Our belt-drive customers keep asking for a bushing to fix SF-size sheaves on 1 1/2 in keyed shafts, and they're tired of waiting for it. I want our own QD tapered bushing in that size, about 5,000 a year, boxed ready to fit. It has to interchange, so these are fixed: cone 79.375 mm across under the flange, narrowing 1 in 16 on the diameter, and flange 117.5 mm across. The hubs measure 79.0 mm at the mouth, give or take 0.05, and are 35 mm deep. They have three 3/8-16 holes tapped right through at 120 degrees on a 98.4 mm circle, with plain face between, and nothing may stick out of the far side of the hub bore. Shafts run from full size to 0.07 mm under, with a 3/8 in square key to ANSI B17.1.

It must carry 1,100 N m, and the key alone must hold that if the grip on the shaft ever goes. Some drives shake all day or stand on end, so the key mustn't wander out. The bushing shouldn't add more than 0.1 mm of runout. One fitter has to get it on and off with ordinary hand tools, without a puller, even after years in a dusty plant. It also has to sit a year on a stockroom shelf without rusting, and nothing on it may flake off into the fit.

Aim for 20 dollars at our door, box included. We're a general power-transmission works: lathes, machining centres, gear cutting, grinding, broaching, presses, welding, heat treatment, coating and a small iron foundry. The usual suppliers bring bar, forgings, sintered parts, plastics and fasteners.

# The design

**What the drive asks of it**

1. **Torque.** The brief asks for 1,100 N m. I size for 1,240 N m, about an eighth more. At the shaft's 19.05 mm radius that is 1,240 / 0.01905 = 65 kN on the key.

2. **Closing travel.** I bore 38.13 mm, 0.03 mm over a full-size shaft, so that the bushing slides on by hand. On the smallest shaft, 38.03 mm, the bore must then close by 0.10 mm. At 1 in 16 that takes 1.6 mm of draw, one turn of a 3/8-16 screw.

3. **Draw.** A 3/8 in screw at 40.7 N m pulls about 40.7 / (0.2 × 0.009525) = 21.4 kN, so three pull 64 kN. That torque is 163 N on a 250 mm wrench, which one fitter can manage.

**Closing on the shaft without cracking**

4. **One split, right through.** An unsplit sleeve closed by 0.10 mm on 38.13 mm strains 0.26%. In ductile iron, at 169 GPa, that is about 440 MPa, past the 310 MPa yield. One cut through barrel and flange turns squeezing into bending. The split is 1.2 mm wide and narrows by about π × 0.10 = 0.31 mm, so it stays open.

5. **Split opposite the keyway.** A split running into the keyway would have less wall to cut, but it would narrow the keyway by about the same 0.31 mm. The key has only 0.04 mm of side play, so it would be pinched before the bore gripped. Placed opposite, the keyway leaves 15 to 16 mm of wall in the barrel, against 19 to 21 mm elsewhere, and the body bends there.

6. **Gap under the flange.** With a 79.0 mm hub mouth, the cone first touches with the flange (79.375 − 79.0) × 16 = 6.0 mm away. After 1.6 mm of draw, 4.4 mm remains. The widest mouth, 79.05 mm, leaves 3.6 mm, still clear of the 1.5 mm root radius. The barrel is 34.8 mm long, shorter than the 35 mm hub, so it can't come out of the far side however far the cone is drawn in.

**Carrying the torque twice**

7. **Friction first.** At a friction of 0.15, the draw gives a normal force of 64 / (0.15 + 0.031) = 354 kN. The cone can pass 354 × 0.15 × 0.039 = 2.1 kN m. The bore, on its smaller radius, passes at most 1.0 kN m, so the key is needed for the full torque.

8. **Keyway.** It runs the full 47.5 mm, and the key bears on about 4.75 mm of its side. The pressure is 65,000 / (47.5 × 4.75) = 288 MPa. Over the key is 0.2 mm of play. Closing uses at most 0.05 mm of that, so the bore lands on the shaft and not on the key.

**Getting it off, and keeping the key in**

9. **Release by the same screws.** The cone's 1.8 degrees a side is far below the friction angle of 8.5 degrees, so it won't let go by itself. Between the three 11.1 mm plain holes I put three tapped 3/8-16 holes. The screws move there and push on the hub's plain face. This needs no puller and no extra parts.

10. **Set screw over the key.** Staking the key would hold it, but spoils it for the next removal. A set screw in the barrel would be buried in the hub. So it goes radially through the flange, the only part that stays in reach.
   - The flange is 12.7 mm thick, which leaves 2.15 mm on each side of the 8.4 mm access hole. A 10 mm flange would leave 0.8 mm.
   - From rim to keyway is 35 mm, too long to tap sensibly. Counterdrilling the first 18 mm leaves about 17 mm of thread.
   - A 1 in long 5/16-18 screw fills that thread and puts its socket 9.4 mm below the rim, in easy reach of a hex key.

**Iron, and the cheapest way to this shape**

11. **Material: ductile iron, grade 65-45-12.** Grey iron is cheaper, but it has little stretch, and this body bends at every fitting. Ductile iron yields locally where grey iron would crack.

12. **Process: green-sand casting, machined all over.**
   - Steel bar, 120 mm across and 51 mm long, weighs 4.5 kg for a 1.7 kg part. A casting with a cored bore and 3 mm of stock is about 2.7 kg. The cost aim settles it.
   - Sintering would press about 9,700 mm² of flange. At 500 MPa that is a 490 tonne stroke and a costly die for 5,000 a year, with the radial hole still to machine.

**Making the body**

- Cast with 1 to 2 degrees of draft, a through core and a riser at the flange's rim.
- Turn the flange's back and rim first, as a true grip. Then turn cone, shoulder and bore in one chucking, so that the bore runs true to the cone.
- Drill six through holes at 60 degrees and tap three.
- Broach the keyway while the ring is still whole.
- Counterdrill, drill and tap for the set screw after broaching.
- Split last, because the ring loses its stiffness then. A 125 mm slitting saw plunges from the barrel's end, then cuts the flange from the rim. Its centre stays 25 mm above the end face to clear the arbor. Its far side runs out in the wall beyond the keyway, 6.6 mm long on the end face and 11.6 mm deep at the keyway's floor. That relief leaves about 8 mm of wall at the end face and is well away from the set screw's thread, but its floor is overstressed on the smallest shaft, so it has to go. Moving the saw's centre 6.6 mm outward, toward the split, would end the cut in the keyway and still part the barrel.
- Deburr, wash, phosphate and oil. The coat is about 0.005 mm thick, so the fits survive, where paint would flake into the cone.

**Bought parts**

- One cup-point socket set screw, 5/16-18 × 1 in, hardened alloy steel.
- Three grade 5 cap screws, 3/8-16 × 2 in, threaded to the head, with split lock washers, packed loose. The hub's thread starts about 20 mm under the head, where the usual 2 in screw still has plain shank.

**From box to running drive**

1. At the works, run the set screw in until its point is 0.5 mm short of the keyway's floor. Box it with screws and washers.
2. On site, wipe off the oil and fit the cones dry, since lubricant raises the wedging force on the hub. Lay the key in the shaft.
3. Put the bushing in the hub, start the three screws, slide both on and line up the drive.
4. Tighten in turn, in steps, to 41 N m. Check the flange gap and the split.
5. Tighten the set screw to 12 N m. It meets the key after half a turn.

**Check against the brief**

- **SF interchange: met.** Cone 79.375 mm at 1 in 16, flange 117.5 mm, bolt circle 98.4 mm.
- **Nothing past the hub's far side: met.** Even with the flange right against the hub, the barrel takes 34.8 mm of 35. A 38.1 mm barrel would reach 34.5 mm with the widest mouth and the smallest shaft, by the nominal sizes. Each 0.01 mm that the cone is undersize, the bore oversize or the hub stretched takes another 0.16 mm, so 0.03 mm in all would use up that margin. The 354 kN on the cone pulls the hub's ring with 354 / 2π = 56 kN. Even a steel hub as wide as the flange, about 690 mm² in section, then grows by about 0.04 mm, which takes 0.64 mm where 0.5 mm would be left. The shorter barrel costs 7% more pressure on the keyway.
- **Shafts down to 0.07 mm under: travel met, strength to be tested.** At the full 0.10 mm closure I estimate 355 MPa at the counterdrill's edge and 430 MPa at the saw relief's floor, both past yield in small spots. Before the test, the saw has to be moved to do away with the relief, and the strain at the counterdrill's edge worked out over repeated fittings. On a full-size shaft both stresses stay well under yield.
- **1,100 N m, also on the key alone: met by calculation as a steady load, with a key as long as the bushing,** to be tested on a shaking drive. The keyway bears 256 MPa, and 288 MPa at 1,240 N m, against 310 MPa. Shear in the key is 57,700 / (47.5 × 9.525) = 128 MPa at 1,100 N m, against about 210 MPa for cold-drawn 1018 steel.
- **Key stays put: to be tested** under vibration. The set screw presses with about 7.5 kN.
- **Runout of 0.1 mm: to be tested.** I ask for 0.05 mm between bore and cone.
- **Hand tools, no puller: tools met,** a wrench and a hex key. Release after years in dust is to be tested.
- **A year on the shelf: to be tested.** No paint is used, so none can flake.
- **20 dollars: not costed.** The casting, the single split and standard screws serve it, but casting, machining, bought parts and box must be priced before release.

One more weak spot is the root radius. The screws pull 9.5 mm outside the cone, and I estimate a local peak of 350 to 450 MPa, so its skin yields at the first tightening. A larger radius would help, but would take room from the flange gap and the screw holes. One of 2 mm still fits the 3.6 mm gap and the 4.0 mm between cone and plain holes. It has to be drawn and its peak worked out, also for shaking drives. This then needs a repeated tightening test before release.

design.py (build123d, millimetres) builds the pieces and their assembly, and ends with product, the parts list, where each made piece names the folder of its shop programs. Its other words: bodies: what moves as one, the first standing still; joints: a tree, each at 0 in the pose drawn; order: each copy with the way it comes from, and how far; show: about six seconds of the product at work; comes_out: pulls right out; part_of: the larger machine; yearly: how many are made in a year; spec: the ratings, loads, sizes and flows of such a product.

FILE: design.py
"""QD tapered bushing, size SF, 1 1/2 in bore.

On the machine, three 3/8-16 cap screws draw the cone into the hub of a sheave or sprocket and close the split on the shaft.
"""
import math

from build123d import *


# Flange and cone: QD standard, size SF
FLANGE_D = 4.625 * IN
FLANGE_T = 0.5 * IN
LENGTH = 47.5  # keeps the barrel shorter than the 35 mm hub, so that it can't stick out
CONE_D = 3.125 * IN  # at the flange; the hub's mouth is smaller, so that a gap stays under the flange
TAPER = 1 / 16  # on the diameter, 3/4 in a foot
END_D = CONE_D - TAPER * (LENGTH - FLANGE_T)
ROOT_R = 1.5
RIM_CHAMFER = 0.8

# Bore and keyway: ANSI B17.1, 3/8 in square key
SHAFT_D = 1.5 * IN
BORE_PLAY = 0.03  # slides on a full-size shaft when coated
BORE_D = SHAFT_D + BORE_PLAY
BORE_CHAMFER = 0.4
KEY_W = 3 / 8 * IN
KEY_SIDE_PLAY = 0.04
KEY_TOP_PLAY = 0.2  # so that the bore closes on the shaft and doesn't ride on the key
KEYWAY_W = KEY_W + KEY_SIDE_PLAY
KEY_FLOOR = math.sqrt(SHAFT_D**2 - KEY_W**2) / 2 + KEY_W / 2 + KEY_TOP_PLAY  # from the axis

# Split and relief are one saw's kerf, which runs out in the end face past the keyway
SPLIT_W = 1.2
RELIEF_END = 30  # from the axis
SAW_D = 125  # the relief's floor is a slitting saw's arc, where a band saw would cut the whole length
SAW_RISE = 25  # from the end face to the saw's centre
SAW_X = math.sqrt((SAW_D / 2)**2 - SAW_RISE**2) - RELIEF_END
SAW_Z = LENGTH + SAW_RISE

# Cap screw holes: three plain, three tapped 3/8-16 UNC, on the QD SF circle
BOLT_CIRCLE = 3.875 * IN
BOLTS = 3
BOLT_D = 3 / 8 * IN
BOLT_PITCH = IN / 16
PLAIN_D = 11.1
TAPPED_ANGLE = 30  # from the split
PLAIN_ANGLE = -TAPPED_ANGLE
MOUTH_CHAMFER = 0.3  # on the back of the flange

# Set screw over the key: ASME B18.3 cup point, 5/16-18 UNC x 1 in
SET_Z = FLANGE_T / 2
SET_D = 5 / 16 * IN
SET_PITCH = IN / 18
SET_LENGTH = 1 * IN  # fills the whole thread, with its socket in reach of a key
SET_CHAMFER = 0.7
CUP_D = 4.2
SOCKET_AF = 5 / 32 * IN
SOCKET_DEPTH = 4
SET_CLEAR = 0.5  # from its point to the keyway's floor, as delivered
SET_TOP = KEY_FLOOR + SET_CLEAR + SET_LENGTH  # from the axis
ACCESS_D = 8.4
ACCESS_DEPTH = 18
DRILL_POINT = 118
TURNS_IN = 2  # a full-height key stops it after half a turn; with no key nothing does
TURNS_OUT = math.ceil((FLANGE_D / 2 - KEY_FLOOR) / SET_PITCH)  # clear of the rim; once off its thread it only slides

# Ratings of size SF
TORQUE = 1240  # N m
BOLT_DRAW = 21400  # N from each cap screw at 30 ft lb


def point_length(d):
    """Height of a drill's cone at diameter d."""
    return d / 2 / math.tan(math.radians(DRILL_POINT / 2))


def bolt_places(angle):
    return PolarLocations(BOLT_CIRCLE / 2, BOLTS, angle)


def make_body():
    with BuildPart() as body:
        # Flange, cone and bore
        with BuildSketch(Plane.XZ) as section:
            Polygon((BORE_D / 2, 0), (FLANGE_D / 2, 0), (FLANGE_D / 2, FLANGE_T), (CONE_D / 2, FLANGE_T),
                    (END_D / 2, LENGTH), (BORE_D / 2, LENGTH), align=None)
            fillet(section.vertices().sort_by_distance((CONE_D / 2, FLANGE_T))[0], ROOT_R)
            chamfer(section.vertices().sort_by_distance((END_D / 2, LENGTH))[0], RIM_CHAMFER)
            chamfer(section.vertices().group_by(Axis.X)[-1], RIM_CHAMFER)
            chamfer(section.vertices().group_by(Axis.X)[0], BORE_CHAMFER)
        revolve(axis=Axis.Z)

        # Cap screw holes, from the back of the flange
        for angle, d in (PLAIN_ANGLE, PLAIN_D), (TAPPED_ANGLE, BOLT_D):
            with bolt_places(angle), Locations(Rot(X=180)):
                CounterSinkHole(d / 2, d / 2 + MOUTH_CHAMFER, FLANGE_T, counter_sink_angle=90)

        # Set screw hole, counterdrilled from the rim
        rim = Plane((-FLANGE_D / 2, 0, SET_Z), z_dir=(-1, 0, 0))
        with Locations(rim):
            Hole(ACCESS_D / 2, ACCESS_DEPTH)
        with Locations(rim.offset(-ACCESS_DEPTH)):
            CounterSinkHole(SET_D / 2, ACCESS_D / 2, FLANGE_D / 2 - ACCESS_DEPTH, counter_sink_angle=DRILL_POINT)

        # Keyway
        with BuildSketch():
            Rectangle(KEY_FLOOR, KEYWAY_W, align=(Align.MAX, Align.CENTER))
        extrude(amount=LENGTH, mode=Mode.SUBTRACT)

        # Split and relief
        with BuildSketch(Plane.XZ):
            Rectangle(FLANGE_D, LENGTH, align=(Align.MIN, Align.MIN))
            with Locations((SAW_X, SAW_Z)):
                Circle(SAW_D / 2)
        extrude(amount=SPLIT_W / 2, both=True, mode=Mode.SUBTRACT)
    return body.part


def make_set_screw():
    with BuildPart() as screw:
        Cylinder(SET_D / 2, SET_LENGTH, align=(Align.CENTER, Align.CENTER, Align.MAX))
        chamfer(screw.edges().sort_by(Axis.Z)[-1], SET_CHAMFER)
        chamfer(screw.edges().sort_by(Axis.Z)[0], (SET_D - CUP_D) / 2)
        with Locations((0, 0, -SET_LENGTH)):
            Cone(CUP_D / 2, 0, point_length(CUP_D), align=(Align.CENTER, Align.CENTER, Align.MIN), mode=Mode.SUBTRACT)
        with BuildSketch():
            RegularPolygon(SOCKET_AF / 2, 6, major_radius=False)
        extrude(amount=-SOCKET_DEPTH, mode=Mode.SUBTRACT)
    return screw.part


if __name__ == "__main__":
    assembly = Compound(children=[
        Location() * make_body(),  # Body-1
        Location((-SET_TOP, 0, SET_Z), (0, -90, 0)) * make_set_screw(),  # Set screw-1
    ])

product = {
    "name": "QD tapered bushing, size SF, 1 1/2 in bore",
    "yearly": 5000,
    "part_of": "belt or chain drive",
    # Three grade 5 cap screws, 3/8-16 x 2 in, and their lock washers are packed loose and go in with the hub
    "pieces": {
        # ASTM A536 grade 65-45-12
        "Body": {"folder": "body", "material": "ductile iron", "finish": "dark grey phosphate"},
        "Set screw": {"bought": "hex socket set screw 5/16-18 x 1 in, cup point, ASME B18.3",
                      "material": "alloy steel 42CrMo4", "finish": "blackened steel", "grams": 7,
                      "threads": [{"male": True, "d": SET_D, "pitch": SET_PITCH, "from": [0, 0, 0], "to": [0, 0, -SET_LENGTH]}]},
    },
    "bodies": {"bushing": ["Body-1"], "set screw": ["Set screw-1"]},
    "joints": [{"name": "lock key", "type": "screw", "on": "bushing", "moves": "set screw", "at": [-SET_TOP, 0, SET_Z],
                "axis": [1, 0, 0], "pitch": SET_PITCH, "range": [-TURNS_OUT * 360, TURNS_IN * 360], "comes_out": True}],
    "order": [{"put": ["Body-1"]},
              {"put": ["Set screw-1"], "from": [-1, 0, 0], "travel": FLANGE_D / 2 - KEY_FLOOR}],
    "show": [{"move": {"lock key": -TURNS_OUT * 360}, "seconds": 2.5},
             {"move": {"lock key": TURNS_IN * 360}, "seconds": 2.5},
             {"move": {"lock key": 0}, "seconds": 1}],
    "spec": {"size": [FLANGE_D, FLANGE_D, LENGTH], "grams": 1720,
             "mates": [["Body-1", "QD bush SF"], ["Body-1", "PCD 98.4"], ["Body-1", "3/8-16"],
                       ["Body-1", "ANSI B17.1 bore 1 1/2 in with 3/8 in keyway"]],
             # Each cap screw draws the flange toward the hub; the key alone takes the rated torque to the keyway's flank
             "loads": [*[{"on": "Body-1", "newtons": BOLT_DRAW, "way": [0, 0, 1], "at": list(place.position)}
                         for place in bolt_places(PLAIN_ANGLE)],
                       {"on": "Body-1", "newtons": round(1000 * TORQUE / (SHAFT_D / 2)), "way": [0, 1, 0],
                        "at": [KEY_W / 4 - KEY_FLOOR, KEYWAY_W / 2, LENGTH / 2]},
                       {"joint": "lock key", "newton_metres": 12}]},
}
